A robot builder wants us to supply the servomotor for the main joints of their next heavy six-axis robot, about 10,000 a year. They need 36 Nm at standstill, 108 Nm for a few seconds, 14 Nm at 3,000 rpm (4.4 kW), and short runs up to 5,000 rpm. Their cabinet gives a 600 V DC link, 27 A continuous and 84 A for seconds. There's no fan or coolant at the joint, and it can be 40 °C there. With the power off, the motor must hold 35 Nm, yet a fitter must be able to turn the axis with a 12 mm socket. Their drive wants rotor position and winding temperature, and reads resolvers or digital encoders.

The joint casting has a pad 192 mm square with a 130 H7 bore that takes a 5 mm pilot. Four M12 screws on a 215 mm circle go in from the motor's side, with a straight key. Behind the pad is gear oil. The pinion has a JIS D 2001 spline, 24 x 14 x 1.5, and sits 36 to 67 mm in front of the pad face. It pushes 1,050 N sideways at mid-spline and 350 N toward the motor, in any attitude. Keep the whole thing within 430 mm long, 220 wide, 300 high from the pad's lower edge, and 40 kg. It gets hosed, so IP65, and nobody will service it for 20,000 hours. The harness has two M40 x 1.5 plugs, power and signal, which arrive from a different side on each axis.

Aim for 700 euros to make. We're a normal motor works: winding, presses, machining, gear cutting, grinding, heat treatment, welding and sheet metal in house, with outside suppliers for forgings, sand, gravity and die castings, extrusions, mouldings, sintered parts and the usual catalogue items.

The designer's answer:

**What the joint asks of the motor**

Three load cases set the sizes. Heat sets the standstill torque: 36 Nm at 27 A, with only the skin and the flange to cool it. Strength is set by 108 Nm together with the pinion's 1,050 N, which acts 51.5 mm in front of the flange. Top speed loads the rotor's magnets. The oil side also needs a running seal.

**Fitting the torque into 430 mm**

I choose a permanent-magnet machine. An induction rotor makes slip heat of its own, which has to cross the air gap of a closed, fanless motor.

The 192 mm pad allows a 180 mm stator with 6 mm of housing wall at the flats. Its bore is 112 mm and its stack 106 mm. At a mean gap radius of 55.5 mm, 36 Nm is a shear of 36 / (2π × 0.0555² × 0.106) = 17.5 kPa, a normal level for self-cooling. A slimmer rotor in a 90 mm bore needs (111/89)² × 106 = 165 mm of stack. That adds 59 mm and takes the 379 mm motor to 438 mm, which is too long.

There are eight poles and 36 slots, so cogging repeats every 5 degrees. The rotor is built in four packs, each turned on by 1.25 degrees. This cancels the first three cogging harmonics and costs 0.5 % of the torque. Both cores are stamped from 0.5 mm M400-50A, 212 sheets each, bonded by their varnish.

**A housing that leaves room for a key**

The mounting screws stand at the corners, so the body is a cross of four lobes with reliefs between them. Each M12 hole centre is 12.5 mm from the waist, so an 18 mm screw head has 3.5 mm of room. An extrusion in 6063-T6 gives this shape over the full length for the price of a saw cut, which suits the cost aim. The blank weighs 78 cm² × 28 cm × 2.7 = 5.9 kg. In cast iron it would be nearly 10 kg heavier and break the 40 kg limit.

The stator is shrunk in with 0.3 mm. At 110 °C the aluminium has grown 0.19 mm away from it. The remaining 0.11 mm gives 0.11/180 × 70,000 = 43 MPa of hoop stress, hence 2.9 MPa on the stack. With friction of 0.12 that holds about 1,900 Nm, so there are no pins.

Both end shields are die-cast in A380, which pays at 10,000 a year. Sawn plate for the front one alone would weigh 4 kg. Each shield has a spigot with an O-ring and four M8 screws, one per lobe, set as a pinwheel. At 103 mm radius and friction of 0.12, 108 Nm needs 9 kN of clamping, less than one M8 gives.

**Keeping the brake gap when everything is warm**

The bought permanent-magnet brake holds 41 Nm without current. Its open gap is only 0.3 mm. Behind the rotor, some 200 mm from the locating bearing, a rise of 90 K would shift it by 12×10⁻⁶ × 200 × 90 = 0.22 mm, since aluminium outgrows steel. I therefore put it directly behind the front bearing, which locates the shaft. Bearing, retainer, brake, hub and shim form an all-steel loop, and the shim sets the gap.

Four M6 screws from the oil side pull brake and retainer against the bearing's outer ring. The retainer stands 0.3 mm off the shield, so the ring gets all of the 24 kN. Friction there holds 24,000 × 0.12 × 0.041 = 118 Nm, well over the brake's 41. Bonded seals under the heads keep the oil out.

**Shaft, bearings and seal**

The shaft is 42CrMo4, turned, hobbed, hardened on the spline and ground on the seats. At the 20.4 mm spline root, 108 Nm gives 16T/πd³ = 65 MPa. At the shoulder, the 23.7 mm neck has 41 MPa of torsion and, from 1,050 N × 51.5 mm, 41 MPa of bending. Combined, with a notch factor of 3, that makes 340 MPa at the spline and 250 at the shoulder, under a fatigue strength of about 450.

The front bearing is a 6308. With 225 mm between bearings it carries 1,050 × 299/225 = 1.4 kN. A 6306 floats at the rear against two nested wave springs of 550 N. That exceeds the 350 N thrust plus about 100 N of rotor weight. Warm, the aluminium outgrows the shaft by about 0.25 mm and the springs lose some 80 N, so with the shaft pointing up only about 20 N is left to keep it seated. With the springs' push and the shaft pointing down, the front bearing's equivalent load is about 2.1 kN. Against a rating near 41 kN that means about 40,000 hours at 3,000 rpm.

The FKM seal runs on a hardened 50 mm sleeve, at 13 m/s at top speed. The sleeve also holds the bearing's inner ring.

**Magnets at 5,000 rpm**

Each 27 g magnet pulls outward with 390 N. The 0.4 mm glass bandage takes 8 × 390/2π = 500 N over 26 mm of width, or 48 MPa. It runs down onto two aluminium end plates, where bonded rings cover its edges. The tape leaves 0.6 mm to the stator bore. The packs are shrunk onto the shaft: 108 Nm needs a pressure of only 2.6 MPa, and the 0.06 mm interference gives over ten times that.

**Position, and turning the axis without power**

A resolver has no electronics to suffer next to a hot winding, and costs less than a digital encoder. A size 21 unit sits in a well in the rear shield, which saves length. Behind it the shaft ends in a 12 mm hexagon under a screw cap. Lifting a full 36 Nm against the closed brake takes 77 Nm, or 5.3 × 77,000/12³ = 236 MPa in the hexagon. Tempered 42CrMo4 stands that, as it yields in shear near 375 MPa.

**Getting the cables out and the plugs in**

Connectors on the side would make the motor 267 mm wide, and on the rear face 450 mm long. They stand on top, staggered, and each swivels through 270 degrees. A flat inside the extrusion leaves 11 mm of metal there, so their screw holes stay blind.

Each connector is wired and tested on the bench. Its inner plugs go down through a 30 mm hole, and those for power and winding temperature latch at the rear winding head. The brake's leads pass the stack in a duct set in a groove of the stator's rim. Its plug mates blind as the rotor group goes in, so no loose lead lies near the armature. The resolver's plug and the earth lug pass through two lined windows in the rear shield.

**Order of assembly**

1. Wind and impregnate the stator, and drop it into the housing at 180 °C.
2. Fit the connectors and press their plugs home through the open rear.
3. Build the rotor with brake, retainer, shim, bearings and front shield.
4. Guide this group in on a fixture, since the magnets pull toward the bore.
5. Fit the rear shield and resolver, set the resolver's zero, then close cover and cap.

The rear cover opens the resolver for service; the cap alone opens the hexagon.

**Check against the brief**

- 36 Nm at standstill and 14 Nm at 3,000 rpm, at 40 °C: to be tested, since heat decides both.
- 108 Nm: shaft, fits and joints carry it; the torque at 84 A is to be tested.
- 5,000 rpm: to be tested. The back-EMF peaks at 1.35 × 524 × √2/√3 = 578 V with warm magnets on a 600 V link, and cold ones may exceed it, so the drive must weaken the field and little torque is left. Whether theirs can is still to be asked of the buyer.
- Holding 35 Nm: met cold by the brake's 41 Nm rating, but missed hot, since heat weakens its magnet, and the arm could then sink on someone. At 110 °C about a tenth of the flux is gone, and the pull goes with its square: 41 × 0.9² = 33 Nm. Before release the brake must be a stronger one that holds 35 Nm with a margin at 110 °C, to be tested hot. It may be longer, and loads the hexagon more.
- Turning by hand, position and temperature signals: met, by the 12 mm hexagon, the resolver and a KTY84 in the winding head.
- Pad, bore, screws and pinion: met, with a 192 mm flange, a 130 j6 pilot, 14 mm holes on 215 mm and the spline from 36 to 67 mm. The pinion must keep to the JIS standard. The flange has no seal of its own against the pad, so that joint needs sealing compound to hold the gear oil.
- Pinion forces: shaft and bearings carry 1,050 N. The 350 N thrust is to be tested on a warm motor with the shaft pointing up, where the springs have little to spare. Their force commonly varies by a tenth, or 55 N, which is more than that. Before release they must push some 100 N harder, with the front bearing's life worked out again.
- Length: met, 379 mm, or about 389 with the signal connector turned to the rear.
- Width and height: met, about 194 mm of 220 with the power connector turned sideways, and 267 mm of 300.
- Harness: the M40 x 1.5 threads are met, and each connector can face the front, the rear and its own side. Toward the opposite side it is missed by a little: the power connector stops 15 degrees short of square, the signal connector 18. Before release the two must stand further apart along the motor, until each clears the other with its plug on, and have their stops shifted by those angles. That lengthens the housing, for which 41 mm are free, and the springs' small reserve has to be worked out again.
- Mass: met, at a budget of 32 kg. Adding up the pieces gives nearer 34, to be weighed.
- IP65: to be tested; six O-rings, the shaft seal and the screw seals serve it.
- 20,000 hours: bearing fatigue life is ample. The shaft seal's lip is to be tested, and so is the grease, as the rear bearing may reach 110 °C.
- 700 euros: not costed, which has to be done before release. Extrusion, die castings, stamped sheets and the resolver serve it. Stator and rotor sheets come from separate strips, which wastes the stator's middle. The rotor sheet, 104 mm over its lugs, fits in that 112 mm, so one strip should give both.

One more trade-off: the connectors stand close, so one must be turned aside before the other can use its full range. None of the changes needed before release is in the model yet: it still has the 41 Nm brake, the 550 N springs, and the connectors at this close spacing with their stops unshifted.

design.py (build123d, millimetres) builds the pieces and their assembly, and ends with product, the parts list, where each made piece names the folder of its shop programs. Its other words: bodies: what moves as one, the first standing still; joins: how the copies of a body hold; joints: a tree, each at 0 in the pose drawn; after: joints that move first; holds_by: the pair that keeps a setting, or hand, or load; flexible: thin and springy; cables: drawn only; order: each copy with the way it comes from, and how far; show: about six seconds of the product at work; bends: pressed aside as the other moves; part_of: the larger machine; in_place: wound, tied or threaded where it sits; yearly: how many are made in a year; spec: the ratings, loads, sizes and flows of such a product; drives: what moves each axis. Part 1 of 2:

FILE: design.py
"""Robot axis servomotor: 8-pole permanent-magnet machine, 36 Nm, with holding brake and resolver."""
import math
from functools import cache

from build123d import *


# A name that ends in _AT is a distance behind the flange face. Pieces are drawn with the motor's axis along z and its top toward +y.

# ---- Outside
FRAME = 192
HALF = FRAME / 2
BODY_L = 308
FLANGE_T, FLANGE_R = 14, 14
MOUNT_PCD, MOUNT_D = 215, 14  # for M12 bolts
PILOT_D, PILOT_H = 130, 5  # j6; flange and pilot are the robot maker's own, for its joint casting, and no IEC size
RECESS_D, RECESS_DEPTH = 80, 3
LOBE_W, LOBE_R, WAIST_D, WAIST_BLEND = 126, 7, 190, 4
REAR_T = 14
REAR_AT = BODY_L - REAR_T
HOUSING_L = REAR_AT - FLANGE_T
TIE_ACROSS, TIE_OUT = 54.5, 87  # the four shield screws, set as a pinwheel
NOTCH_W, NOTCH_DEPTH = 17, 10
MOUNT_BOSS_D = 24
LEAD_IN = 0.5

# ---- Threads: clearance hole, tap drill, pitch
CLEAR = {4: 4.5, 6: 6.6, 8: 9}
TAP_DRILL = {4: 3.3, 6: 5, 8: 6.8}
PITCH = {4: 0.7, 6: 1, 8: 1.25}
DRILL_POINT = 140
TIE_SCREW, TIE_TAP, TIE_DRILL = (8, 20), 20, 25

# ---- Die castings
STOCK = 0.6  # left on faces that are machined
DRAFT, CORE_DRAFT, CAST_R, ROOT_R = 1.5, 3, 1.5, 0.8
WALL, RIB_T, RIM_T, POCKET_R = 5, 3.5, 2.5, 1.5

# ---- Fits
SLIP = 0.05  # off the inner piece
SPIGOT_PLAY = 0.02  # off the shields' spigots: a transition fit, which the screws draw home
# At 110 C the housing has grown 0.19 off the stator; what is left holds 1,900 Nm and keeps the heat's way shut.
SHRINK = 0.3  # interference of the stator, which goes into a housing at 180 C
CORE_GRIP, PLATE_GRIP = 0.06, 0.09  # of the rotor's packs and end plates, shrunk on at 200 C; the packs hold over 1,500 Nm
HUB_GRIP, SLEEVE_GRIP = 0.03, 0.04  # interference of the keyed brake hub and of the seal sleeve
SEAT_K5, SEAT_H7 = 0.01, 0.02  # bearing seats over nominal

# ---- Housing bore and spigots
EXTRUDED_BORE, BORE_FLAT = 178, 85  # the flat thickens the top, so that the connectors' screw holes stay blind
SPIGOT_D, SPIGOT_L, SPIGOT_BORE = 181, 8, 174.5
SPIGOT_SEAT_L, SPIGOT_RAMP = 11, 0.8
SEAT_LEAD, SEAT_RAMP = 6, 4  # a cone leads the stack into its seat
SHIELD_CORD, GROOVE_W, GROOVE_D, GROOVE_FROM = 1.5, 2, 178.7, 3  # metric O-ring 178 x 1.5
SHIELD_RING = 178

# ---- Shaft end, seal and bearings
SHAFT_OUT, SPLINE_L = 67, 31
SPLINE_D, SPLINE_M, SPLINE_Z, SPLINE_SHIFT, SPLINE_ANGLE = 24, 1.5, 14, 0.8, 20
SHAFT_D, SPLINE_ROOT = SPLINE_D - 0.2 * SPLINE_M, SPLINE_D - 2.4 * SPLINE_M
SPLINE_TOOTH = SPLINE_M * (math.pi / 2 + 2 * SPLINE_SHIFT * math.tan(math.radians(SPLINE_ANGLE))) - SLIP
SPLINE_CHAMFER, HOB_D = 2, 49
FRONT_CENTRE = (4, 8.5, 9)  # DIN 332 centre hole: drill, mouth, depth
REAR_CENTRE = (2.5, 5.3, 6)
SHOULDER_D, SLEEVE_EDGE = 35, 0.7
SEAL, SEAL_AT = (50, 72, 8), 0  # DIN 3760, flush with its sleeve
SEAL_STOP_D = 67
FRONT_BEARING, FRONT_BEARING_AT = (40, 90, 23), 11  # 6308
REAR_BEARING, REAR_BEARING_AT = (30, 72, 19), 238  # 6306
WAVE_D, WAVE_BORE, WAVE_T, WAVE_ROOM, WAVE_PRESS, WAVES, WAVE_LAYERS = 71, 61, 0.7, 3, 0.2, 4, 2

# ---- Front hub, retainer and brake
BRAKE_PCD, BRAKE_CBORE_D, BRAKE_CBORE_DEPTH = 102, 13, 13
BRAKE_SCREW, BRAKE_BACK_T = (6, 40), 10  # the brake's back is tapped through
SCREW_SEAL = (6.7, 11, 1)  # bonded seals under the brake screws keep the gear oil out
FRONT_HUB_D, FRONT_BOSS_D, FRONT_HUB_END = 100, 18, 36
RETAINER_D, RETAINER_BORE, RETAINER_T, RETAINER_NOSE = 118, 76, 4, 2
RETAINER_AT = FRONT_BEARING_AT + FRONT_BEARING[2]
# The retainer bears on the outer ring alone, also on one that is 0.12 narrow. Four screws at 7 Nm clamp the ring with 24 kN, which holds 118 Nm.
CLAMP_GAP = 0.3  # between retainer and hub
# The shim sets the brake's gap within 0.05. It is chosen by gauge, with the bearing's end play taken up as the wave springs take it up.
SHIM = (40, 50, 0.5)  # DIN 988, from 0.1 to 1
BRAKE_HUB_AT = RETAINER_AT + SHIM[2]
BRAKE_D, BRAKE_BORE, BRAKE_L, BRAKE_PILOT_D = 130, 60, 28, 84
BRAKE_AT = FRONT_HUB_END + CLAMP_GAP + RETAINER_T
BRAKE_POLES, COIL_L, COIL_SUNK = (84, 116), 10, 1  # the coil lies between these diameters
BRAKE_MAGNET_BORE, BRAKE_MAGNET_T = 112, 3  # magnetised along the axis, between the brake's back and its outer pole
OUTER_POLE_AT = BRAKE_AT + BRAKE_BACK_T + BRAKE_MAGNET_T
SHUNT_GAP = 0.3  # between the two poles, behind the coil; with current the magnet's flux takes this way and leaves the armature
LEAF_D, LEAF_BORE, LEAF_T = 108, 84, 0.6  # the flat spring between armature and hub
ARMATURE_BORE, ARMATURE_T, BRAKE_GAP = 72, 7, 0.3
ARMATURE_AT = BRAKE_AT + BRAKE_L
COIL_AT = ARMATURE_AT - COIL_SUNK - COIL_L
RIVET_D, RIVET_PCD, RIVETS = 6, 96, 6
BRAKE_HUB_D, BRAKE_HUB_BORE, BRAKE_FLANGE_D, BRAKE_FLANGE_T = 56, 42, 112, 6.1
BRAKE_FLANGE_AT = ARMATURE_AT + ARMATURE_T + BRAKE_GAP + LEAF_T
COLLAR_AT, COLLAR_D = BRAKE_FLANGE_AT + BRAKE_FLANGE_T, 54
BRAKE_KEY, BRAKE_KEY_AT = (12, 8, 36, 5), 40  # DIN 6885 A: width, height, length, depth in the shaft

# ---- Stator
SHEET_T, SHEETS, STACK_AT = 0.5, 212, 101
STACK_L = SHEETS * SHEET_T
STACK_END = STACK_AT + STACK_L
STATOR_D, STATOR_BORE, SLOTS = 180, 112, 36
TOOTH_W, SLOT_MOUTH, SLOT_FROM, SLOT_TO = 5.4, 2.6, 57.5, 74  # SLOT_TO: the centre of the slot's round bottom
CHANNEL_W, CHANNEL_DEPTH, CHANNEL_R, CHANNEL_ANGLE = 6.2, 5, 1, 60  # a groove in the rim, over a tooth, for the brake's leads
LINER_T, LINER_OUT = 0.3, 3
WEDGE_T, WEDGE_LAP, WEDGE_R = 0.5, 4, 0.8  # the wedge's legs lap the liner so far; resin fills its play
HEAD_D, HEAD_BORE, HEAD_L, HEAD_FROM, HEAD_R = 164, 124, 22, 5, 7  # the winding heads
HEAD_END, HEAD_RADIUS = STACK_END + HEAD_L, (HEAD_D + HEAD_BORE) / 4
SENSOR_D, SENSOR_L, SENSOR_OUT, SENSOR_ANGLE = 4, 12, 2, 130

# ---- Rotor
POLES, PACKS, MAGNET_T, MAGNET_ARC, MAGNET_L = 8, 4, 4, 38, 26
PACK_SHEETS, PACK_L = SHEETS // PACKS, STACK_L / PACKS
STAGGER = 360 / math.lcm(SLOTS, POLES) / PACKS  # each pack with its magnets is turned on by a quarter of the cogging period, which cancels it
CORE_D, CORE_BORE = 102, 46
ROTOR_D = CORE_D + 2 * MAGNET_T
LUG_W, LUG_H = 6.1, 1  # place the magnets
LIGHTENING_D, LIGHTENING_PCD = 15, 74
KEY_HEADROOM = 0.3
PLATE_T, PLATE_L, PLATE_LAND, PLATE_RIM_D, PLATE_RIM_BORE = 5, 12, 2, 106, 98
TAPE_T = 0.4
RING_L, RING_LIP, RING_BORE = 7, 1.5, 101  # securing rings over the bandage's edges
REAR_COLLAR_D, REAR_COLLAR_AT = 38, STACK_END + PLATE_T + 2

# ---- Rear shield, resolver and cover
REAR_HUB_D, REAR_HUB_AT, SPRING_STOP_D = 81, 236, 46
FLOOR_AT = REAR_BEARING_AT + REAR_BEARING[2] + WAVE_ROOM
WELL_D, WELL_AT = 112, FLOOR_AT + WALL
RESOLVER_D, RESOLVER_BORE, RESOLVER_ROTOR_D, RESOLVER_L, RESOLVER_AT = 52.4, 17, 33, 26, 267  # size 21
RESOLVER_SEAT_AT = RESOLVER_AT - 0.5  # the stator bears on its ears alone
RESOLVER_COLLAR_D, RESOLVER_BOSS_D, RESOLVER_FACE_AT = 24, 59, 273
RESOLVER_PCD, RESOLVER_EAR_T, RESOLVER_SCREW = 74, 3, (4, 10)
RESOLVER_KEY, RESOLVER_KEY_AT = (3, 3, 12, 1.8), RESOLVER_AT + 7  # DIN 6885 A, in line with the brake's key
NUT_THREAD, NUT_PITCH, NUT_D, NUT_L, NUT_SLOT = 15, 1, 25, 5, (4, 2)  # KM2, DIN 981, tightened to 10 Nm on the resolver's rotor
NUT_AT = RESOLVER_AT + RESOLVER_L
THREAD_RELIEF, THREAD_RELIEF_D, THREAD_END = 2.5, 13.4, NUT_AT + 6  # DIN 76
HEX_FLATS, HEX_D, HEX_L = 12, 13.8, 8  # for the ratchet that turns the axis against the brake when there is no power
SHAFT_END = THREAD_END + HEX_L
SMALL_BOSS_D, SMALL_TAP, SMALL_DRILL = 8.5, 8.5, 10  # for M4
WINDOW, WINDOW_RADIUS, WINDOW_ANGLES = (21, 10), 47.7, (26, 118)  # lined, they pass the earth lug and the resolver's plug
SLEEVING_T, SLEEVING_OUT = 0.7, 1  # lines the windows
EARTH_RADIUS, EARTH_ANGLE, EARTH_SCREW = 37, 62, (4, 8)
LUG_T, LUG_L, LUG_BARREL_D, LUG_ANGLE = 1, 12, 5.6, -26
COVER_D, COVER_T, COVER_AT, COVER_PCD, COVER_SCREW = 146, 3, 301, 134, (4, 10)
COVER_CROWN_D, COVER_LIP, COVER_FLAT, COVER_RING = 102, 3, 2, 117  # O-ring 117 x 2
CAP_THREAD, CAP_PITCH, CAP_BOSS_D = 25, 1.5, 31  # a blanking plug over the shaft's hexagon
CAP_HEAD, CAP_L, CAP_BORE, CAP_SLOT = (32, 4), 7, 19, (2.5, 1.5)
CAP_CORD, CAP_GROOVE = 1.5, (2.1, 1.1)  # O-ring 25 x 1.5
CORD, FACE_GROOVE_W, FACE_GROOVE_DEPTH = 2, 2.8, 1.5
REAR_CBORE_D, REAR_CBORE_DEPTH = 13.5, 9

# ---- Connectors, size 1.5
POWER_AT, SIGNAL_AT, CONNECTOR_Y = 230, 259, 29
BASE_W, BASE_T, BASE_R, BASE_PITCH = 50, 6, 5, 40
BASE_SCREW, BASE_TAP, BASE_DRILL = (4, 12), 7.3, 8.5
LEAD_HOLE_D, BASE_PILOT_L, BASE_BORE, BASE_RING = 30, 2, 27, 35  # O-ring 35 x 2
SWIVEL_D, SWIVEL_L = 36, 16
COLUMN_D, COLUMN_H, BRANCH_H, NECK_D, NECK_FLATS = 46, 75, 48, 40, 32
PAD_W, PAD_ACROSS, PAD_H, CATCH, CATCH_H = 15, 47, 58, (12, 4, 3), 12
ELBOW_BORE, INSERT_D = 28, 28
PIN_TAIL = 22  # from the column's axis to the crimp ends
POWER = {"mouth": 66, "collar": 38, "thread": 40, "nose": (38, 11), "bore": 35.5, "pin": 3.6, "rings": ((1, 0), (5, 10.5))}  # M40 x 1.5
SIGNAL = {"mouth": 60, "collar": 34, "thread": 40, "nose": (38, 1.5), "bore": 35.5, "pin": 1.6, "rings": ((3, 4.5), (9, 11.5))}  # M40 x 1.5
MOUTH_DEPTH, PIN_SUNK = 14, 3
POWER_SWIVEL, SIGNAL_SWIVEL = (-195, 75), (-18, 252)
PHASE_WIRE, BRAKE_WIRE, SIGNAL_WIRE = 3.6, 1.6, 1.1  # over the insulation, class F: 4, 0.5 and 0.25 mm2

# ---- Plugs inside: width, thickness, length, and how deep they go in
POWER_PLUG, POWER_PITCH, POWER_FLOOR, POWER_PLUG_UP = (17.5, 12, 14, 8), 5.7, 14, 58  # straight under the power connector's hole
SENSOR_PLUG, SENSOR_FLOOR, SENSOR_PLUG_UP = (6, 5, 8, 4), 10, 66
RESOLVER_PLUG, RESOLVER_FLOOR, RESOLVER_PLUG_AT = (14, 6, 6, 3), 5, RESOLVER_AT + 17
SOCKET_WALL, PLUG_KEY, PLUG_BARB, SMALL_PITCH = 1.5, 1.5, 0.4, 2
POWER_PLUG_AT = HEAD_END + SOCKET_WALL + POWER_PLUG[1] / 2
PLUG_ROW = RESOLVER_D / 2 + 1 + RESOLVER_PLUG[1] / 2
# The brake's plug slides into its socket as the front shield goes home, so that no lead is loose near the armature.
DUCT, DUCT_WALL, DUCT_AT = (4.5, 6), 0.8, 70
DUCT_RADIUS = STATOR_D / 2 - CHANNEL_DEPTH + DUCT[0] / 2
BRAKE_PLUG, BRAKE_PLUG_AT, BRAKE_PLUG_RADIUS, BRAKE_PLUG_ARM = (5, 6, 12, 8), 54, 84.5, (10, 8)
BRAKE_SOCKET, FUNNEL = (10, 11, 18), 1
BRAKE_SOCKET_AT = BRAKE_PLUG_AT + BRAKE_PLUG[2] - BRAKE_PLUG[3]

# ---- Labels, blank
LABEL_T = 0.2
RATING_PLATE, RATING_R, RATING_PLACE = (88, 51), 3, (68, 27)
DOT_D, DOT_PLACE = 33, (50, -25)
WARNING_SIDE, WARNING_R, WARNING_TOP_AT, WARNING_SIDE_AT = 53, 1.5, 159, 163


def polar(radius, angle):
    return radius * math.cos(math.radians(angle)), radius * math.sin(math.radians(angle))


def lean(depth, angle):
    """How far a drafted or conical face moves over a depth."""
    return depth * math.tan(math.radians(angle))


UPRIGHT = (Align.CENTER, Align.CENTER, Align.MIN)
TIES = [(TIE_ACROSS, TIE_OUT), (-TIE_OUT, TIE_ACROSS), (-TIE_ACROSS, -TIE_OUT), (TIE_OUT, -TIE_ACROSS)]
MOUNTS = [polar(MOUNT_PCD / 2, 45 + 90 * k) for k in range(4)]
BRAKE_HOLES = [polar(BRAKE_PCD / 2, 45 + 90 * k) for k in range(4)]
COVER_HOLES = [polar(COVER_PCD / 2, 45 + 90 * k) for k in range(4)]
RESOLVER_HOLES = [polar(RESOLVER_PCD / 2, 180 * k) for k in range(2)]
EARTH_HOLE = polar(EARTH_RADIUS, EARTH_ANGLE)
WINDOWS = [polar(WINDOW_RADIUS, angle) for angle in WINDOW_ANGLES]
CONNECTORS = [(POWER_AT, CONNECTOR_Y), (SIGNAL_AT, -CONNECTOR_Y)]
BASE_HOLES = [(i * BASE_PITCH / 2, j * BASE_PITCH / 2) for i in (-1, 1) for j in (-1, 1)]
SLOT_ANGLES = [(k + 0.5) * 360 / SLOTS for k in range(SLOTS)]
POLE_ANGLES = [(k + 0.5) * 360 / POLES for k in range(POLES)]
PACK_TURNS = [(k - (PACKS - 1) / 2) * STAGGER for k in range(PACKS)]
SENSOR_PLACE = polar(HEAD_RADIUS, SENSOR_ANGLE)


# ---- Sketches that several pieces share

def half_section(corners):
    """A section to revolve about z. Corners are (radius, z) or (radius, z, fillet)."""
    with BuildSketch(Plane.XZ) as section:
        with BuildLine():
            Polyline([corner[:2] for corner in corners], close=True)
        make_face()
        for radius, z, rounding in (corner for corner in corners if len(corner) == 3):
            fillet(section.vertices().sort_by_distance((radius, z, 0))[0], rounding)
    return section.sketch


def ring_section(bore, outside, z0, z1, edge=0.0):
    """The section of a plain ring, with its four edges broken."""
    with BuildSketch(Plane.XZ) as section:
        with Locations(((bore + outside) / 4, (z0 + z1) / 2)):
            Rectangle((outside - bore) / 2, z1 - z0)
        if edge:
            chamfer(section.vertices(), edge)
    return section.sketch


def body_outline():
    """Four flat lobes; the reliefs between them let a key reach the mounting bolts."""
    with BuildSketch() as outline:
        RectangleRounded(LOBE_W, FRAME, LOBE_R)
        RectangleRounded(FRAME, LOBE_W, LOBE_R)
        Circle(WAIST_D / 2)
        fillet(outline.vertices().sort_by_distance((0, 0, 0))[:8], WAIST_BLEND)
    return outline.sketch


def keyway_outline(bore, key):
    width, height, _, depth = key
    with BuildSketch() as outline:
        Circle(bore / 2)
        Rectangle(bore / 2 + height - depth + KEY_HEADROOM, width + SLIP, align=(Align.MIN, Align.CENTER))
    return outline.sketch


def slot_half_width(radius):
    """Slots widen outward, since the teeth have parallel sides."""
    return lean(radius, 180 / SLOTS) - TOOTH_W / 2 / math.cos(math.pi / SLOTS)


def slot_outline(inset=0.0, start=SLOT_FROM):
    """One stator slot along +x, without its mouth."""
    near, far = slot_half_width(start) - inset, slot_half_width(SLOT_TO) - inset
    with BuildSketch() as outline:
        with BuildLine():
            Polyline((SLOT_TO, far), (start, near), (start, -near), (SLOT_TO, -far))
            ThreePointArc((SLOT_TO, -far), (SLOT_TO + far, 0), (SLOT_TO, far))
        make_face()
    return outline.sketch


def wedge_corners(inset, beyond):
    """A channel so far inside liner and tooth tips, from the end of one leg to the end of the other."""
    back, end = SLOT_FROM + inset, SLOT_FROM + WEDGE_LAP + beyond
    return [(x, side * (slot_half_width(x) - LINER_T - inset)) for x, side in ((end, 1), (back, 1), (back, -1), (end, -1))]


def wedge_outline(inset, beyond=0.0):
    with BuildSketch() as outline:
        Polygon(*wedge_corners(inset, beyond), align=None)
        fillet(outline.vertices().group_by(Axis.X)[0], WEDGE_R - inset)
    return outline.sketch


@cache
def tapped_hole(size, thread, drilled):
    """The room of a blind tapped hole that goes from z = 0 toward -z."""
    core = TAP_DRILL[size] / 2
    with BuildPart() as room:
        revolve(half_section([(0, 0), (size / 2, 0), (size / 2, -thread), (core, -thread), (core, -drilled),
                              (0, -drilled - lean(core, 90 - DRILL_POINT / 2))]), Axis.Z)
    return room.part


def spigot_profile(face, way):
    """A shield's turned spigot with its O-ring groove, from the face at z = face to its tip."""
    r, groove = (SPIGOT_D - SPIGOT_PLAY) / 2, GROOVE_D / 2
    steps = [(r, 0), (r, GROOVE_FROM), (groove, GROOVE_FROM), (groove, GROOVE_FROM + GROOVE_W), (r, GROOVE_FROM + GROOVE_W),
             (r, SPIGOT_L - 0.8), (r - 0.8, SPIGOT_L)]
    return [(radius, face + way * z) for radius, z in steps]


# ---- Housing and shields

def make_housing():
    """Extruded profile; z = 0 is the face against the front shield."""
    seat_from, seat_to, seat_r = STACK_AT - FLANGE_T - SEAT_LEAD, STACK_END - FLANGE_T, (STATOR_D - SHRINK) / 2
    r, ramp = SPIGOT_D / 2, SPIGOT_RAMP
    with BuildPart() as housing:
        extrude(body_outline(), HOUSING_L)
        with BuildSketch():
            Circle(EXTRUDED_BORE / 2)
            with Locations((0, BORE_FLAT)):
                Rectangle(FRAME, HALF, align=(Align.CENTER, Align.MIN), mode=Mode.SUBTRACT)
        extrude(amount=HOUSING_L, mode=Mode.SUBTRACT)
        revolve(half_section([(0, 0), (r + ramp, 0), (r, ramp), (r, seat_from), (seat_r, seat_from + SEAT_RAMP), (seat_r, seat_to), (0, seat_to)]),
                Axis.Z, mode=Mode.SUBTRACT)
        revolve(half_section([(0, HOUSING_L), (r + ramp, HOUSING_L), (r, HOUSING_L - ramp), (r, HOUSING_L - SPIGOT_SEAT_L),
                              (0, HOUSING_L - SPIGOT_SEAT_L)]), Axis.Z, mode=Mode.SUBTRACT)
        with Locations(*[Location((x, y, 0), (180, 0, 0)) for x, y in TIES], *[Location((x, y, HOUSING_L)) for x, y in TIES]):
            add(tapped_hole(TIE_SCREW[0], TIE_TAP, TIE_DRILL), mode=Mode.SUBTRACT)
        for at, y in CONNECTORS:
            with Locations(Location((y, HALF, at - FLANGE_T), (-90, 0, 0))):
                CounterSinkHole(LEAD_HOLE_D / 2, LEAD_HOLE_D / 2 + LEAD_IN, HALF / 2, 90)
                with Locations(*BASE_HOLES):
                    add(tapped_hole(BASE_SCREW[0], BASE_TAP, BASE_DRILL), mode=Mode.SUBTRACT)
    return housing.part


def rounded_pockets(centres):
    """The pockets that a circle of POCKET_R sweeps when its centre roams over this sketch."""
    with BuildSketch() as pockets:
        for face in centres.faces():
            if face.area > 2:
                add(Face(face.outer_wire().offset_2d(POCKET_R)))
    return pockets.sketch


@cache
def front_shield_casting():
    """The front shield as it leaves the die, which parts at the flange's back. Its back is."""
    back, front, nose, end = FLANGE_T + STOCK, -STOCK, -PILOT_H - STOCK, FRONT_HUB_END + STOCK
    pilot, spigot, tip = PILOT_D / 2 + STOCK, SPIGOT_D / 2 + STOCK, FLANGE_T + SPIGOT_L + STOCK
    recess, seal, stop, seat = (d / 2 - STOCK for d in (RECESS_D, SEAL[1], SEAL_STOP_D, FRONT_BEARING[1]))
    step, seal_end, shoulder = RECESS_DEPTH - PILOT_H - STOCK, SEAL_AT + SEAL[2] - STOCK, FRONT_BEARING_AT + STOCK
    hub, wall, plate, dish, rim = FRONT_HUB_D / 2, SPIGOT_BORE / 2, front + WALL, nose + WALL, RIM_T + POCKET_R
    with BuildPart() as casting:
        with BuildSketch(Plane.XY.offset(back)):
            RectangleRounded(FRAME, FRAME, FLANGE_R)
        extrude(amount=front - back, taper=DRAFT)
        revolve(half_section([(0, nose), (pilot, nose), (pilot + lean(PILOT_H, CORE_DRAFT), front), (0, front)]), Axis.Z)
        revolve(half_section([(0, back), (spigot + lean(SPIGOT_L, DRAFT), back), (spigot, tip), (hub + 2, tip), (hub + 2, end), (0, end)]), Axis.Z)
        # The dish between hub and spigot
        revolve(half_section([(hub, end), (hub + lean(end - dish, DRAFT), dish, CAST_R), (pilot - WALL, dish, CAST_R), (pilot - WALL + 2, plate, CAST_R),
                              (wall - lean(tip - plate, DRAFT), plate, CAST_R), (wall, tip), (wall, end + 1), (hub - 1, end + 1), (hub - 1, end)]),
                Axis.Z, mode=Mode.SUBTRACT)
        # Four bosses for the brake screws, and eight ribs
        with BuildSketch(Plane.XY.offset(end)):
            with Locations(*BRAKE_HOLES):
                Circle(FRONT_BOSS_D / 2 - 0.5)
        extrude(amount=dish - 1 - end, taper=-DRAFT)
        fillet(casting.edges(Select.NEW).filter_by(lambda e: e.center().Z < end - 1), ROOT_R)
        with BuildSketch(Plane.XY.offset(FLANGE_T)):
            with PolarLocations((hub + wall) / 2, 8, 22.5):
                Rectangle(wall - hub + 2, RIB_T - 0.5)
        extrude(amount=dish - 1 - FLANGE_T, taper=-DRAFT)
        fillet(casting.edges(Select.NEW), ROOT_R)
        # Cored bore, and pockets round the seal's seat; the bearing rests on the webs between them
        revolve(half_section([(0, nose), (recess, nose), (recess - lean(RECESS_DEPTH, CORE_DRAFT), step), (seal, step),
                              (seal - lean(seal_end - step, CORE_DRAFT), seal_end), (stop, seal_end), (stop - 0.3, shoulder),
                              (seat - lean(end - shoulder, DRAFT), shoulder), (seat, end), (0, end)]), Axis.Z, mode=Mode.SUBTRACT)
        with BuildSketch(Plane.XY.offset(shoulder)):
            with PolarLocations(0, 4):
                SlotArc(CenterArc((0, 0), SEAL[1] / 2 + 5, -37, 74, mode=Mode.PRIVATE), 4.8)
        extrude(amount=dish + 1.5 - shoulder, taper=2, mode=Mode.SUBTRACT)
        fillet(casting.edges(Select.LAST).group_by(Axis.Z)[0], ROOT_R)
        # Pockets in the corners, round the bosses of mounting holes and shield screws
        with BuildSketch(mode=Mode.PRIVATE) as corners:
            RectangleRounded(FRAME - 2 * rim, FRAME - 2 * rim, FLANGE_R - rim)
            Circle(spigot + 0.3 + POCKET_R, mode=Mode.SUBTRACT)
            with Locations(*MOUNTS):
                Circle(MOUNT_BOSS_D / 2 + POCKET_R, mode=Mode.SUBTRACT)
            with Locations(*TIES):
                Circle(NOTCH_W / 2 + rim, mode=Mode.SUBTRACT)
            for angle in (45, 135):
                Rectangle(2 * FRAME, RIB_T + 2 * POCKET_R, rotation=angle, mode=Mode.SUBTRACT)
        extrude(Plane.XY.offset(back) * rounded_pockets(corners.sketch), plate - back, taper=DRAFT, mode=Mode.SUBTRACT)
        fillet(casting.edges(Select.LAST).group_by(Axis.Z)[0], ROOT_R)
        # Notches for the shield screws, open to the edges
        with BuildSketch(Plane.XY.offset(front)):
            with PolarLocations(0, 4), Locations((TIE_ACROSS, TIE_OUT + NOTCH_W / 2)):
                SlotCenterToCenter(NOTCH_W, NOTCH_W, rotation=90)
        extrude(amount=NOTCH_DEPTH - front, taper=CORE_DRAFT, mode=Mode.SUBTRACT)
        # Cored leads of the drilled holes
        with BuildSketch(Plane.XY.offset(front)):
            with Locations(*MOUNTS):
                Circle(MOUNT_D / 2 - STOCK / 2)
        extrude(amount=back - front, taper=CORE_DRAFT, mode=Mode.SUBTRACT)
        with BuildSketch(Plane.XY.offset(nose)):
            with Locations(*BRAKE_HOLES):
                Circle(BRAKE_CBORE_D / 2 - STOCK / 2)
        extrude(amount=BRAKE_CBORE_DEPTH, taper=CORE_DRAFT, mode=Mode.SUBTRACT)
        with BuildSketch(Plane.XY.offset(end)):
            with Locations(*BRAKE_HOLES):
                Circle(CLEAR[BRAKE_SCREW[0]] / 2 - STOCK / 3)
        extrude(amount=nose + BRAKE_CBORE_DEPTH - end, taper=DRAFT, mode=Mode.SUBTRACT)
    return casting.part


def front_bore_profile():
    """Seal recess, seal seat, stop and bearing seat, from the pilot's face to the hub's end."""
    recess, seal, stop, seat = RECESS_D / 2, SEAL[1] / 2, SEAL_STOP_D / 2, (FRONT_BEARING[1] + SEAT_H7) / 2
    step, seal_end = RECESS_DEPTH - PILOT_H, SEAL_AT + SEAL[2]
    return [(recess + LEAD_IN, -PILOT_H), (recess, LEAD_IN - PILOT_H), (recess, step), (seal + LEAD_IN, step), (seal, step + 1), (seal, seal_end),
            (stop, seal_end), (stop, FRONT_BEARING_AT), (seat, FRONT_BEARING_AT), (seat, FRONT_HUB_END - 1), (seat + LEAD_IN, FRONT_HUB_END)]


def make_front_shield():
    """z = 0 is the flange face."""
    pilot, tip, before, behind = PILOT_D / 2, FLANGE_T + SPIGOT_L, -PILOT_H - 2, FRONT_HUB_END + 2
    with BuildPart() as shield:
        add(front_shield_casting())
        bore = front_bore_profile()
        revolve(half_section([(0, before), (FRAME, before), (FRAME, 0), (pilot, 0), (pilot, 1 - PILOT_H), (pilot - 1, -PILOT_H), *bore,
                              (SPIGOT_BORE / 2 - 4, FRONT_HUB_END), (SPIGOT_BORE / 2 - 4, tip), *spigot_profile(FLANGE_T, 1)[::-1],
                              (FRAME, FLANGE_T), (FRAME, behind), (0, behind)]), Axis.Z, mode=Mode.SUBTRACT)
        with Locations(*MOUNTS):
            Hole(MOUNT_D / 2)
        with Locations(*TIES):
            Hole(CLEAR[TIE_SCREW[0]] / 2)
        with Locations(*[Location((x, y, -PILOT_H), (180, 0, 0)) for x, y in BRAKE_HOLES]):
            CounterBoreHole(CLEAR[BRAKE_SCREW[0]] / 2, BRAKE_CBORE_D / 2, BRAKE_CBORE_DEPTH)
    return shield.part


def rear(at):
    """The rear shield's z: 0 is its face against the housing."""
    return at - REAR_AT


@cache
def rear_shield_casting():
    """The rear shield as it leaves the die, which parts at the face against the housing."""
    face, tip, nose, floor, well = -STOCK, -SPIGOT_L - STOCK, rear(REAR_HUB_AT) - STOCK, rear(FLOOR_AT), rear(WELL_AT)
    seat_z, boss_z = rear(COVER_AT) + STOCK, rear(RESOLVER_FACE_AT) + STOCK
    spigot, hub, recess, wall = SPIGOT_D / 2 + STOCK, REAR_HUB_D / 2, COVER_D / 2 + 1.5, SPIGOT_BORE / 2
    seat, stop, resolver = (d / 2 - STOCK for d in (REAR_BEARING[1], SPRING_STOP_D, RESOLVER_D))
    mouth, plate, rim = WELL_D / 2, REAR_T - WALL + 1, RIM_T + POCKET_R
    foot, under = mouth - lean(seat_z - well, 2), seat_z - WALL
    with BuildPart() as casting:
        extrude(Plane.XY.offset(face) * body_outline(), REAR_T - face, taper=DRAFT)
        fillet(casting.edges().group_by(Axis.Z)[-1], ROOT_R)
        Hole(wall + 1)
        # Spigot, back wall, resolver well and bearing hub
        revolve(half_section([
            (spigot + lean(SPIGOT_L, DRAFT), face), (spigot, tip), (wall, tip),
            (wall - lean(plate - tip, DRAFT), plate, CAST_R), (recess + 4.3, plate, CAST_R), (recess + 4, under, CAST_R),
            (mouth + 4, under, CAST_R), (foot + 4, floor, 2 * CAST_R), (hub + lean(floor - nose, DRAFT), floor, CAST_R), (hub, nose),
            (seat, nose), (seat - lean(floor - nose, DRAFT), floor - STOCK), (stop, floor - STOCK), (stop - 0.4, rear(RESOLVER_SEAT_AT) + STOCK),
            (resolver - 0.3, rear(RESOLVER_SEAT_AT) + STOCK), (resolver, boss_z), (RESOLVER_BOSS_D / 2, boss_z), (RESOLVER_BOSS_D / 2 + 0.3, well, 1),
            (foot, well, CAST_R), (mouth, seat_z), (recess, seat_z), (recess + 0.4, REAR_T), (spigot, REAR_T)]), Axis.Z)
        # Bosses for the resolver, the earth screw and the cover
        with BuildSketch(Plane.XY.offset(boss_z)):
            with Locations(*RESOLVER_HOLES, EARTH_HOLE):
                Circle(SMALL_BOSS_D / 2)
        extrude(amount=well - 1 - boss_z, taper=-DRAFT)
        fillet(casting.edges(Select.NEW), ROOT_R)
        boss_end = seat_z - SMALL_DRILL - 3
        with BuildSketch(Plane.XY.offset(boss_end)):
            with Locations(*COVER_HOLES):
                Circle(SMALL_BOSS_D / 2)
        extrude(amount=under + 1 - boss_end, taper=-DRAFT)
        fillet(casting.edges(Select.NEW), ROOT_R)
        # Eight ribs from the well to the spigot
        with BuildSketch(Plane.XY.offset(tip + 3)):
            with PolarLocations((mouth + 3 + wall + 1) / 2, 8, 22.5):
                Rectangle(wall - mouth - 2, RIB_T - 0.5)
        ribs = extrude(amount=plate + 1 - tip - 3, taper=-DRAFT, mode=Mode.PRIVATE)
        add(ribs - Pos(0, 0, seat_z - 1) * Cylinder(recess + 1, REAR_T, align=UPRIGHT, mode=Mode.PRIVATE))
        fillet(casting.edges(Select.NEW), ROOT_R)
        # Pockets in the lobes
        with BuildSketch(mode=Mode.PRIVATE) as lobes:
            for angle in (0, 90):
                RectangleRounded(LOBE_W - 2 * rim, FRAME - 2 * rim, LOBE_R - rim, rotation=angle)
            Circle(spigot + 0.3 + POCKET_R, mode=Mode.SUBTRACT)
            with Locations(*TIES):
                Circle(REAR_CBORE_D / 2 + rim, mode=Mode.SUBTRACT)
        extrude(Plane.XY.offset(face) * rounded_pockets(lobes.sketch), plate - face, taper=DRAFT, mode=Mode.SUBTRACT)
        fillet(casting.edges(Select.LAST).group_by(Axis.Z)[-1], ROOT_R)
        # Windows for the leads
        with BuildSketch(Plane.XY.offset(well)):
            with Locations(*[Location(place, angle + 90) for place, angle in zip(WINDOWS, WINDOW_ANGLES)]):
                SlotOverall(*WINDOW)
        extrude(amount=floor - well, taper=CORE_DRAFT, mode=Mode.SUBTRACT)
        # Cored counterbores
        with BuildSketch(Plane.XY.offset(REAR_T)):
            with Locations(*TIES):
                Circle(REAR_CBORE_D / 2 - STOCK / 2)
        extrude(amount=STOCK - REAR_CBORE_DEPTH, taper=CORE_DRAFT, mode=Mode.SUBTRACT)
    return casting.part


def make_rear_shield():
    tip, nose, floor = -SPIGOT_L, rear(REAR_HUB_AT), rear(FLOOR_AT)
    seat, stop, resolver = (REAR_BEARING[1] + SEAT_H7) / 2, SPRING_STOP_D / 2, (RESOLVER_D + SEAT_H7) / 2
    seat_z, boss_z = rear(COVER_AT), rear(RESOLVER_FACE_AT)
    with BuildPart() as shield:
        add(rear_shield_casting())
        # Turned: face, spigot and bearing seat in one chucking, resolver and cover seats in a second
        revolve(half_section([(FRAME, nose - 2), (FRAME, 0), *spigot_profile(0, -1), (SPIGOT_BORE / 2 - 4, tip), (SPIGOT_BORE / 2 - 4, nose),
                              (seat + LEAD_IN, nose), (seat, nose + 1), (seat, floor), (stop, floor), (stop, rear(RESOLVER_SEAT_AT)),
                              (resolver, rear(RESOLVER_SEAT_AT)), (resolver, boss_z - LEAD_IN), (resolver + LEAD_IN, boss_z), (WELL_D / 2 - 3, boss_z),
                              (WELL_D / 2 - 3, seat_z), (COVER_D / 2 + 1, seat_z), (COVER_D / 2 + 1, REAR_T), (0, REAR_T), (0, nose - 2)]),
                Axis.Z, mode=Mode.SUBTRACT)
        with Locations(*[(x, y, REAR_T) for x, y in TIES]):
            CounterBoreHole(CLEAR[TIE_SCREW[0]] / 2, REAR_CBORE_D / 2, REAR_CBORE_DEPTH)
        with Locations(*[(x, y, seat_z) for x, y in COVER_HOLES], *[(x, y, boss_z) for x, y in (*RESOLVER_HOLES, EARTH_HOLE)]):
            add(tapped_hole(4, SMALL_TAP, SMALL_DRILL), mode=Mode.SUBTRACT)
    return shield.part


@cache
def rear_cover_casting():
    """The lid over the resolver as it leaves the die; z = 0 is its sealing face."""
    rim, lip, crown, top = COVER_D / 2, WELL_D / 2 - 0.6, COVER_CROWN_D / 2, BODY_L - COVER_AT
    groove, side, boss, cored = (COVER_RING + CORD) / 2, FACE_GROOVE_W / 2, CAP_BOSS_D / 2, (CAP_THREAD - CAP_PITCH - STOCK) / 2
    with BuildPart() as cover:
        revolve(half_section([
            (cored, top), (crown + COVER_T - 1, top, 2), (crown + COVER_T, COVER_T, 1), (rim - 0.2, COVER_T, 1), (rim, 0),
            (groove + side + 0.1, 0), (groove + side - 0.1, FACE_GROOVE_DEPTH), (groove - side + 0.1, FACE_GROOVE_DEPTH), (groove - side - 0.1, 0),
            (lip, 0, 0.5), (lip - 0.5, -COVER_LIP, 0.8), (crown + 1.5, -COVER_LIP, 0.8), (crown - 1, top - COVER_T, CAST_R),
            (boss + lean(top - COVER_T, CORE_DRAFT), top - COVER_T, ROOT_R), (boss, 0), (cored - lean(top, CORE_DRAFT), 0)]), Axis.Z)
        # A flat on the rim takes the gate
        split(bisect_by=Plane((0, COVER_FLAT - rim, 0), z_dir=(0, 1, -lean(1, DRAFT))))
        with BuildSketch(Plane.XY.offset(COVER_T)):
            with Locations(*COVER_HOLES):
                Circle(CLEAR[4] / 2 + lean(COVER_T, CORE_DRAFT))
        extrude(amount=-COVER_T, taper=CORE_DRAFT, mode=Mode.SUBTRACT)
    return cover.part


def make_rear_cover():
    with BuildPart() as cover:
        add(rear_cover_casting())
        Hole(CAP_THREAD / 2)
    return cover.part


def retainer_profile():
    """z = 0 bears on the bearing's outer ring; one nose centres in the shield, the other centres the brake."""
    bore, front, back, rim = RETAINER_BORE / 2, (FRONT_BEARING[1] - SLIP) / 2, (BRAKE_PILOT_D - SLIP) / 2, RETAINER_D / 2
    a, b, c = (at - RETAINER_AT for at in (BRAKE_AT - RETAINER_T, BRAKE_AT, BRAKE_AT + RETAINER_NOSE))
    return [(bore, 0), (front - LEAD_IN, 0), (front, LEAD_IN), (front, a), (rim - LEAD_IN, a), (rim, a + LEAD_IN),
            (rim, b - LEAD_IN), (rim - LEAD_IN, b), (back, b), (back, c - LEAD_IN), (back - LEAD_IN, c), (bore, c)]


def make_bearing_retainer():
    with BuildPart() as retainer:
        revolve(half_section(retainer_profile()), Axis.Z)
        with Locations(*BRAKE_HOLES):
            Hole(CLEAR[BRAKE_SCREW[0]] / 2)
    return retainer.part


# ---- Stator

def stator_slot():
    with BuildSketch() as slot:
        add(slot_outline())
        with Locations((SLOT_FROM - 1, 0)):
            Rectangle(4, SLOT_MOUTH)
    return slot.sketch


def make_stator_sheet():
    with BuildPart() as sheet:
        with BuildSketch():
            Circle(STATOR_D / 2)
            Circle(STATOR_BORE / 2, mode=Mode.SUBTRACT)
            with PolarLocations(0, SLOTS, SLOT_ANGLES[0]):
                add(stator_slot(), mode=Mode.SUBTRACT)
            with PolarLocations(STATOR_D / 2, 1, CHANNEL_ANGLE):
                RectangleRounded(2 * CHANNEL_DEPTH, CHANNEL_W, CHANNEL_R, mode=Mode.SUBTRACT)
        extrude(amount=SHEET_T)
    return sheet.part


def make_slot_liner():
    """It runs up to the tooth tips."""
    with BuildPart() as liner:
        with BuildSketch():
            add(slot_outline())
            add(slot_outline(LINER_T), mode=Mode.SUBTRACT)
        extrude(amount=STACK_L + 2 * LINER_OUT)
    return liner.part


def make_slot_wedge():
    """A channel that caps the coil, with its back under the tooth tips and its legs inside the liner."""
    with BuildPart() as wedge:
        with BuildSketch():
            add(wedge_outline(SLIP))
            add(wedge_outline(SLIP + WEDGE_T), mode=Mode.SUBTRACT)
        extrude(amount=STACK_L + 2 * LINER_OUT)
    return wedge.part


def make_lead_duct():
    """Carries the brake's leads past the stack, and their socket on its front end."""
    with BuildPart() as duct:
        with BuildSketch():
            RectangleRounded(*DUCT, CHANNEL_R)
            RectangleRounded(*(size - 2 * DUCT_WALL for size in DUCT), CHANNEL_R - DUCT_WALL, mode=Mode.SUBTRACT)
        extrude(amount=STACK_END - DUCT_AT)
    return duct.part


def coil_side():
    with BuildSketch() as side:
        add(slot_outline(LINER_T, SLOT_FROM + WEDGE_LAP + SLIP))
        add(wedge_outline(WEDGE_T + 2 * SLIP, SLIP))
    return side.sketch


def make_winding():
    """Three-phase lap winding in star: 36 coil sides and two laced heads; z = 0 at the stack's front."""
    # Wire, phase insulation and resin are drawn as one solid
    with BuildPart() as winding:
        with BuildSketch(Plane.XY.offset(-HEAD_L / 2)):
            with PolarLocations(0, SLOTS, SLOT_ANGLES[0]):
                add(coil_side())
        extrude(amount=STACK_L + HEAD_L)
        with BuildSketch(Plane.XZ):
            middle = (HEAD_FROM + HEAD_L) / 2
            with Locations(*[(HEAD_RADIUS, z) for z in (-middle, STACK_L + middle)]):
                RectangleRounded((HEAD_D - HEAD_BORE) / 2, HEAD_L - HEAD_FROM, HEAD_R)
        revolve(axis=Axis.Z)
        with Locations((*SENSOR_PLACE, STACK_L + HEAD_L)):
            Hole(SENSOR_D / 2, SENSOR_L - SENSOR_OUT)
    return winding.part


def make_sensor():
    with BuildPart() as sensor:
        Cylinder(SENSOR_D / 2 - SLIP, SENSOR_L, align=UPRIGHT)
    return sensor.part


# ---- Rotor

def shaft_steps():
    """The shaft's lengths from its tip to its rear end: (diameter, from, to)."""
    stations = [(SHAFT_D, -SHAFT_OUT), (SHOULDER_D + SLEEVE_GRIP, 0), (FRONT_BEARING[0] + SEAT_K5, FRONT_BEARING_AT + 0.5), (BRAKE_HUB_BORE + HUB_GRIP, RETAINER_AT + 1),
                (COLLAR_D, COLLAR_AT), (CORE_BORE + CORE_GRIP, STACK_AT - PLATE_T), (REAR_COLLAR_D, REAR_COLLAR_AT),
                (REAR_BEARING[0] + SEAT_K5, REAR_BEARING_AT), (RESOLVER_COLLAR_D, REAR_BEARING_AT + REAR_BEARING[2] + 1), (RESOLVER_BORE - SEAT_K5, RESOLVER_AT),
                (THREAD_RELIEF_D, NUT_AT - THREAD_RELIEF), (NUT_THREAD, NUT_AT), (HEX_D, THREAD_END), (0, SHAFT_END)]
    return [(d, z0, z1) for (d, z0), (_, z1) in zip(stations, stations[1:])]


def shaft_profile(stock=None):
    """The turned outline, with a lead-in at every outer corner. stock: what is left for grinding, by diameter."""
    steps, corners = shaft_steps(), []
    for k, (d, z0, z1) in enumerate(steps):
        before, after = steps[k - 1][0] if k else 0, steps[k + 1][0] if k + 1 < len(steps) else 0
        extra = (stock or {}).get(d, 0)
        r, edge = d / 2 + extra, (SPLINE_CHAMFER if k == 0 else 0.6 if d == NUT_THREAD else 0.3 if 0 < d - before < 3 else LEAD_IN) + extra
        corners += [(r - edge, z0), (r, z0 + edge)] if before < d else [(r, z0)]
        corners += [(r, z1 - edge), (r - edge, z1)] if after < d else [(r, z1)]
    return [corner for corner, before in zip(corners, [(0, 0), *corners]) if math.dist(corner, before) > 0.01]


def flank(radius, side):
    """A point of the involute on one side of the tooth space that lies along +x; it is radial under the base circle."""
    pitch_r, alpha = SPLINE_M * SPLINE_Z / 2, math.radians(SPLINE_ANGLE)
    angle = math.acos(min(pitch_r * math.cos(alpha) / radius, 1))
    half = math.pi / SPLINE_Z - SPLINE_TOOTH / 2 / pitch_r - (math.tan(alpha) - alpha) + math.tan(angle) - angle
    return polar(radius, side * math.degrees(half))


def spline_gap():
    radii = (SPLINE_ROOT / 2, (SPLINE_ROOT + SHAFT_D) / 4, SHAFT_D / 2 + 0.2)
    with BuildSketch() as gap:
        with BuildLine():
            for side in (1, -1):
                ThreePointArc(*[flank(radius, side) for radius in radii])
            ThreePointArc(flank(radii[0], 1), (radii[0], 0), flank(radii[0], -1))
            Line(flank(radii[2], 1), flank(radii[2], -1))
        make_face()
    return gap.sketch


def spline_groove():
    """A tooth space from the tip to where the hob runs out of the neck."""
    end = SPLINE_L - SHAFT_OUT
    with BuildPart() as groove:
        gap = Plane.XY.offset(end) * spline_gap()
        extrude(gap, SPLINE_L + 1, dir=(0, 0, -1))
        revolve(gap, Axis(((SPLINE_ROOT + HOB_D) / 2, 0, end), (0, 1, 0)), 30)
    return groove.part


def centre_profile(centre, face, way):
    """A centre hole that goes in from z = face, from the axis to its mouth."""
    pilot, mouth, depth = centre[0] / 2, centre[1] / 2, centre[2]
    return [(r, face + way * z) for r, z in ((0, depth + lean(pilot, 90 - DRILL_POINT / 2)), (pilot, depth), (pilot, lean(mouth - pilot, 60)), (mouth, 0))]


def make_shaft():
    """z = 0 is the shoulder, flush with the flange face."""
    with BuildPart() as shaft:
        revolve(half_section([*centre_profile(FRONT_CENTRE, -SHAFT_OUT, 1), *shaft_profile(), *centre_profile(REAR_CENTRE, SHAFT_END, -1)[::-1]]), Axis.Z)
        with PolarLocations(0, SPLINE_Z):
            add(spline_groove(), mode=Mode.SUBTRACT)
        for (width, _, length, depth), at, d in ((BRAKE_KEY, BRAKE_KEY_AT, BRAKE_HUB_BORE), (RESOLVER_KEY, RESOLVER_KEY_AT, RESOLVER_BORE)):
            with BuildSketch(Plane.YZ.offset(d / 2 - depth)):
                with Locations((0, at + length / 2)):
                    SlotOverall(length, width, rotation=90)
            extrude(amount=2 * depth, mode=Mode.SUBTRACT)
        with BuildSketch(Plane.XY.offset(THREAD_END)):
            Circle(NUT_THREAD / 2)
            RegularPolygon(HEX_FLATS / 2, 6, major_radius=False, mode=Mode.SUBTRACT)
        extrude(amount=HEX_L, mode=Mode.SUBTRACT)
    return shaft.part


def make_seal_sleeve():
    """The seal's hardened track; it also holds the front bearing on the shaft."""
    with BuildPart() as sleeve:
        revolve(ring_section(SHOULDER_D, SEAL[0], 0, FRONT_BEARING_AT, SLEEVE_EDGE), Axis.Z)
    return sleeve.part


def make_rotor_sheet():
    """The shrinking fixture takes a pack by its lightening holes, and its angle from the shaft's keyways."""
    with BuildPart() as sheet:
        with BuildSketch():
            Circle(CORE_D / 2)
            with PolarLocations(CORE_D / 2, POLES):
                Rectangle(2 * LUG_H, LUG_W)
            with PolarLocations(LIGHTENING_PCD / 2, POLES, POLE_ANGLES[0]):
                Circle(LIGHTENING_D / 2, mode=Mode.SUBTRACT)
            Circle(CORE_BORE / 2, mode=Mode.SUBTRACT)
        extrude(amount=SHEET_T)
    return sheet.part


def end_plate_profile():
    """z = 0 bears on the sheets; the rim carries the bandage's edge and leaves metal for balancing the built rotor."""
    bore, r, rim, inside = (CORE_BORE + CORE_GRIP - PLATE_GRIP) / 2, ROTOR_D / 2, PLATE_RIM_D / 2, PLATE_RIM_BORE / 2
    return [(bore, LEAD_IN), (bore + LEAD_IN, 0), (r, 0), (r, PLATE_LAND), (rim, PLATE_LAND + r - rim), (rim, PLATE_L),
            (inside, PLATE_L), (inside, PLATE_T), (bore + LEAD_IN, PLATE_T), (bore, PLATE_T - LEAD_IN)]


def make_end_plate():
    with BuildPart() as plate:
        revolve(half_section(end_plate_profile()), Axis.Z)
    return plate.part


def securing_ring_profile():
    """z = 0 is the open end."""
    inside, r = PLATE_RIM_D / 2 + TAPE_T, ROTOR_D / 2
    return [(inside, LEAD_IN), (inside + LEAD_IN, 0), (r, 0), (r, RING_L + RING_LIP - LEAD_IN), (r - LEAD_IN, RING_L + RING_LIP),
            (RING_BORE / 2, RING_L + RING_LIP), (RING_BORE / 2, RING_L), (inside, RING_L)]


def make_securing_ring():
    with BuildPart() as ring:
        revolve(half_section(securing_ring_profile()), Axis.Z)
    return ring.part


def make_magnet():
    with BuildPart() as magnet:
        revolve(Rot(0, 0, -MAGNET_ARC / 2) * ring_section(CORE_D + SLIP, ROTOR_D, 0, MAGNET_L), Axis.Z, MAGNET_ARC)
    return magnet.part


def make_bandage():
    """Glass tape over the magnets and down onto both end plates; z = 0 at the stack's front."""
    r, rim = ROTOR_D / 2, PLATE_RIM_D / 2
    end = [(rim, PLATE_L - 1), (rim, PLATE_LAND + r - rim), (r, PLATE_LAND)]
    inside = [(x, -z) for x, z in end] + [(x, STACK_L + z) for x, z in end[::-1]]
    with BuildPart() as bandage:
        revolve(half_section(inside + [(x + TAPE_T, z) for x, z in inside[::-1]]), Axis.Z)
    return bandage.part


def make_key(key):
    """Lies along z, with its underside on x = 0."""
    width, height, length, _ = key
    with BuildPart() as body:
        with BuildSketch(Plane.YZ):
            with Locations((0, length / 2)):
                SlotOverall(length, width, rotation=90)
        extrude(amount=height)
    return body.part


def make_lock_nut():
    with BuildPart() as nut:
        revolve(ring_section(NUT_THREAD, NUT_D, 0, NUT_L, LEAD_IN), Axis.Z)
        with PolarLocations(NUT_D / 2, 4):
            Box(2 * NUT_SLOT[1], NUT_SLOT[0], 2 * NUT_L + 2, mode=Mode.SUBTRACT)
    return nut.part


def make_shim():
    with BuildPart() as shim:
        revolve(ring_section(SHIM[0] + 0.1, SHIM[1], 0, SHIM[2]), Axis.Z)
    return shim.part


# ---- Labels

def make_rating_plate():
    with BuildPart() as label:
        with BuildSketch():
            RectangleRounded(*RATING_PLATE, RATING_R)
        extrude(amount=LABEL_T)
    return label.part


def make_dot_label():
    with BuildPart() as label:
        with BuildSketch():
            Circle(DOT_D / 2)
        extrude(amount=LABEL_T)
    return label.part

def make_warning_label():
    with BuildPart() as label:
        with BuildSketch() as triangle:
            RegularPolygon(WARNING_SIDE / math.sqrt(3), 3, rotation=180)
            fillet(triangle.vertices(), WARNING_R)
        extrude(amount=LABEL_T)
    return label.part


# ---- Bought: bearings, seals, screws

def ball_track(bearing, play=0.0):
    """The section of the ring that the balls sweep."""
    bore, outside, width = bearing
    with BuildSketch(Plane.XZ) as track:
        with Locations(((bore + outside) / 4, width / 2)):
            Circle(0.14 * (outside - bore) + play)
    return track.sketch


def make_inner_ring(bearing):
    bore, outside, width = bearing
    with BuildPart() as ring:
        revolve(ring_section(bore, bore + 0.32 * (outside - bore), 0, width, 0.6), Axis.Z)
        revolve(ball_track(bearing, SEAT_K5), Axis.Z, mode=Mode.SUBTRACT)
    return ring.part


def make_outer_ring(bearing):
    """With the two shields, which stand back from the faces, and the balls as the ring that they sweep."""
    bore, outside, width = bearing
    r, lip, land = outside / 2, (bore + 0.32 * (outside - bore)) / 2 + SLIP, (outside - 0.28 * (outside - bore)) / 2
    with BuildPart() as ring:
        revolve(half_section([(lip, 0.8), (land, 0.8), (land, 0), (r, 0, 1), (r, width, 1), (land, width), (land, width - 0.8), (lip, width - 0.8)]), Axis.Z)
        revolve(ball_track(bearing), Axis.Z)
    return ring.part


def make_shaft_seal():
    """Its open side faces the gear oil. Drawn as fitted, without its oversize and its garter spring."""
    r, outside, width = SEAL[0] / 2, SEAL[1] / 2, SEAL[2]
    with BuildPart() as seal:
        revolve(half_section([(outside, 0), (outside, width), (r + 1, width), (r + 1, 4.5), (r, 2.5), (r + 0.8, 1), (r + 3.5, 1, 1),
                              (r + 3.5, 3, 1), (outside - 3, 3, 1), (outside - 2.5, 0)]), Axis.Z)
    return seal.part


def make_o_ring(bore, cord=CORD):
    with BuildPart() as ring:
        Torus((bore + cord) / 2, cord / 2)
    return ring.part


def wavy_ring(bore, outside, thickness, rise, waves):
    count = 8 * waves
    rims = [Edge.make_spline([Vector(*polar(d / 2, 360 * k / count), rise / 2 * (1 - math.cos(2 * math.pi * waves * k / count))) for k in range(count)],
                             periodic=True, parameters=list(range(count + 1))) for d in (bore, outside)]
    return Solid.extrude(Face.make_surface_from_curves(*rims), (0, 0, thickness))


def make_wave_spring():
    """Two lie in each other and press with 550 N, more than thrust and rotor weigh against them; 4.1 high when free, drawn only just into the bearing."""
    with BuildPart() as spring:
        add(wavy_ring(WAVE_BORE, WAVE_D, WAVE_T, WAVE_ROOM + WAVE_PRESS - WAVE_LAYERS * WAVE_T, WAVES))
    return spring.part


def make_cap_screw(size, length):
    """ISO 4762."""
    head, key = {4: (7, 3), 6: (10, 5), 8: (13, 6)}[size]
    with BuildPart() as screw:
        revolve(half_section([(0, -length), (size / 2 - 0.5, -length), (size / 2, 0.5 - length), (size / 2, 0), (head / 2, 0),
                              (head / 2, 0.9 * size), (head / 2 - 0.1 * size, size), (0, size)]), Axis.Z)
        with BuildSketch(Plane.XY.offset(size)):
            RegularPolygon(key / 2, 6, major_radius=False)
        extrude(amount=-0.55 * size, mode=Mode.SUBTRACT)
    return screw.part


def make_screw_seal():
    """A steel ring with a rubber lip, drawn as one, pressed flat."""
    with BuildPart() as seal:
        revolve(ring_section(*SCREW_SEAL[:2], 0, SCREW_SEAL[2]), Axis.Z)
    return seal.part


def make_lead_sleeve():
    """Round sleeving, pressed oval in its window."""
    length, width = (size - 2 * lean(WALL, CORE_DRAFT) for size in WINDOW)
    with BuildPart() as sleeve:
        with BuildSketch():
            SlotOverall(length, width)
            SlotOverall(length - 2 * SLEEVING_T, width - 2 * SLEEVING_T, mode=Mode.SUBTRACT)
        extrude(amount=WALL + 2 * SLEEVING_OUT)
    return sleeve.part


def make_shaft_cap():
    """z = 0 is the underside of its head."""
    r, head, top = CAP_THREAD / 2, CAP_HEAD[0] / 2, CAP_HEAD[1]
    with BuildPart() as cap:
        revolve(half_section([(0, 1), (CAP_BORE / 2, 1), (CAP_BORE / 2, -CAP_L), (r - LEAD_IN, -CAP_L), (r, LEAD_IN - CAP_L), (r, CAP_GROOVE[1]),
                              (r + CAP_GROOVE[0], CAP_GROOVE[1]), (r + CAP_GROOVE[0], 0), (head, 0), (head, top, 1), (0, top)]), Axis.Z)
        with BuildSketch(Plane.XY.offset(top)):
            SlotOverall(CAP_BORE, CAP_SLOT[0])
        extrude(amount=-CAP_SLOT[1], mode=Mode.SUBTRACT)
    return cap.part


def make_earth_lug():
    with BuildPart() as lug:
        with BuildSketch():
            Circle(4.5)
            Rectangle(7, 5, align=(Align.MIN, Align.CENTER))
            Circle(CLEAR[4] / 2, mode=Mode.SUBTRACT)
        extrude(amount=LUG_T)
        with BuildSketch(Plane.YZ.offset(LUG_L / 2)):
            with Locations((0, LUG_BARREL_D / 2 + 0.1)):
                Circle(LUG_BARREL_D / 2)
        extrude(amount=LUG_L / 2)
    return lug.part


# ---- Bought: brake and resolver

def make_brake_body():
    """The steel back with the inner pole; z = 0 is the mounting face."""
    inner = BRAKE_POLES[0] / 2
    with BuildPart() as body:
        revolve(half_section([(BRAKE_BORE / 2, RETAINER_NOSE + 0.5), (BRAKE_PILOT_D / 2, RETAINER_NOSE + 0.5), (BRAKE_PILOT_D / 2, 0), (BRAKE_D / 2, 0),
                              (BRAKE_D / 2, BRAKE_BACK_T), (inner, BRAKE_BACK_T), (inner, BRAKE_L), (BRAKE_BORE / 2, BRAKE_L)]), Axis.Z)
        with Locations(*BRAKE_HOLES):
            Hole(BRAKE_SCREW[0] / 2)
    return body.part


def make_brake_outer_pole():
    """A steel cup round the coil, which touches the inner pole nowhere; z = 0 lies on the magnet."""
    bore, inside, rim = BRAKE_POLES[0] / 2 + SHUNT_GAP, BRAKE_POLES[1] / 2, BRAKE_D / 2
    floor, face = COIL_AT - OUTER_POLE_AT, ARMATURE_AT - OUTER_POLE_AT
    with BuildPart() as pole:
        revolve(half_section([(bore, 0), (rim, 0), (rim, face), (inside, face), (inside, floor), (bore, floor)]), Axis.Z)
    return pole.part


def make_brake_ring(bore, outside, length):
    """The magnet that closes the brake, or the potted coil, 620 turns of 0.425 wire, that cancels its field."""
    with BuildPart() as ring:
        revolve(ring_section(bore, outside, 0, length), Axis.Z)
    return ring.part


def make_brake_spring():
    """As it stands with the brake closed: pulled off the hub at the armature's rivets."""
    with BuildPart() as spring:
        add(wavy_ring(LEAF_BORE, LEAF_D, LEAF_T, BRAKE_GAP, RIVETS))
        with PolarLocations(RIVET_PCD / 2, RIVETS):
            Hole(RIVET_D / 2)
    return spring.part


def make_brake_armature():
    """The leaf spring carries its torque to the hub; drawn with rivets that slide in the hub."""
    with BuildPart() as armature:
        revolve(ring_section(ARMATURE_BORE, BRAKE_D, 0, ARMATURE_T), Axis.Z)
        rivet_top = COLLAR_AT - ARMATURE_AT - 2
        with BuildSketch():
            with PolarLocations(RIVET_PCD / 2, RIVETS):
                Circle((RIVET_D - SLIP) / 2)
        extrude(amount=rivet_top - 1)
        with BuildSketch(Plane.XY.offset(rivet_top - 1)):
            with PolarLocations(RIVET_PCD / 2, RIVETS):
                Circle(RIVET_D / 2 + 1.5)
        extrude(amount=2)
    return armature.part


def make_brake_hub():
    """z = 0 bears on the shim."""
    flange, end = BRAKE_FLANGE_AT - BRAKE_HUB_AT, COLLAR_AT - BRAKE_HUB_AT
    with BuildPart() as hub:
        revolve(half_section([(0, 0), (BRAKE_HUB_D / 2 - 1, 0), (BRAKE_HUB_D / 2, 1), (BRAKE_HUB_D / 2, flange), (BRAKE_FLANGE_D / 2, flange),
                              (BRAKE_FLANGE_D / 2, end), (0, end)]), Axis.Z)
        extrude(keyway_outline(BRAKE_HUB_BORE, BRAKE_KEY), end, mode=Mode.SUBTRACT)
        with Locations((0, 0, end)), PolarLocations(RIVET_PCD / 2, RIVETS):
            CounterBoreHole(RIVET_D / 2, RIVET_D / 2 + 2, 3)
    return hub.part
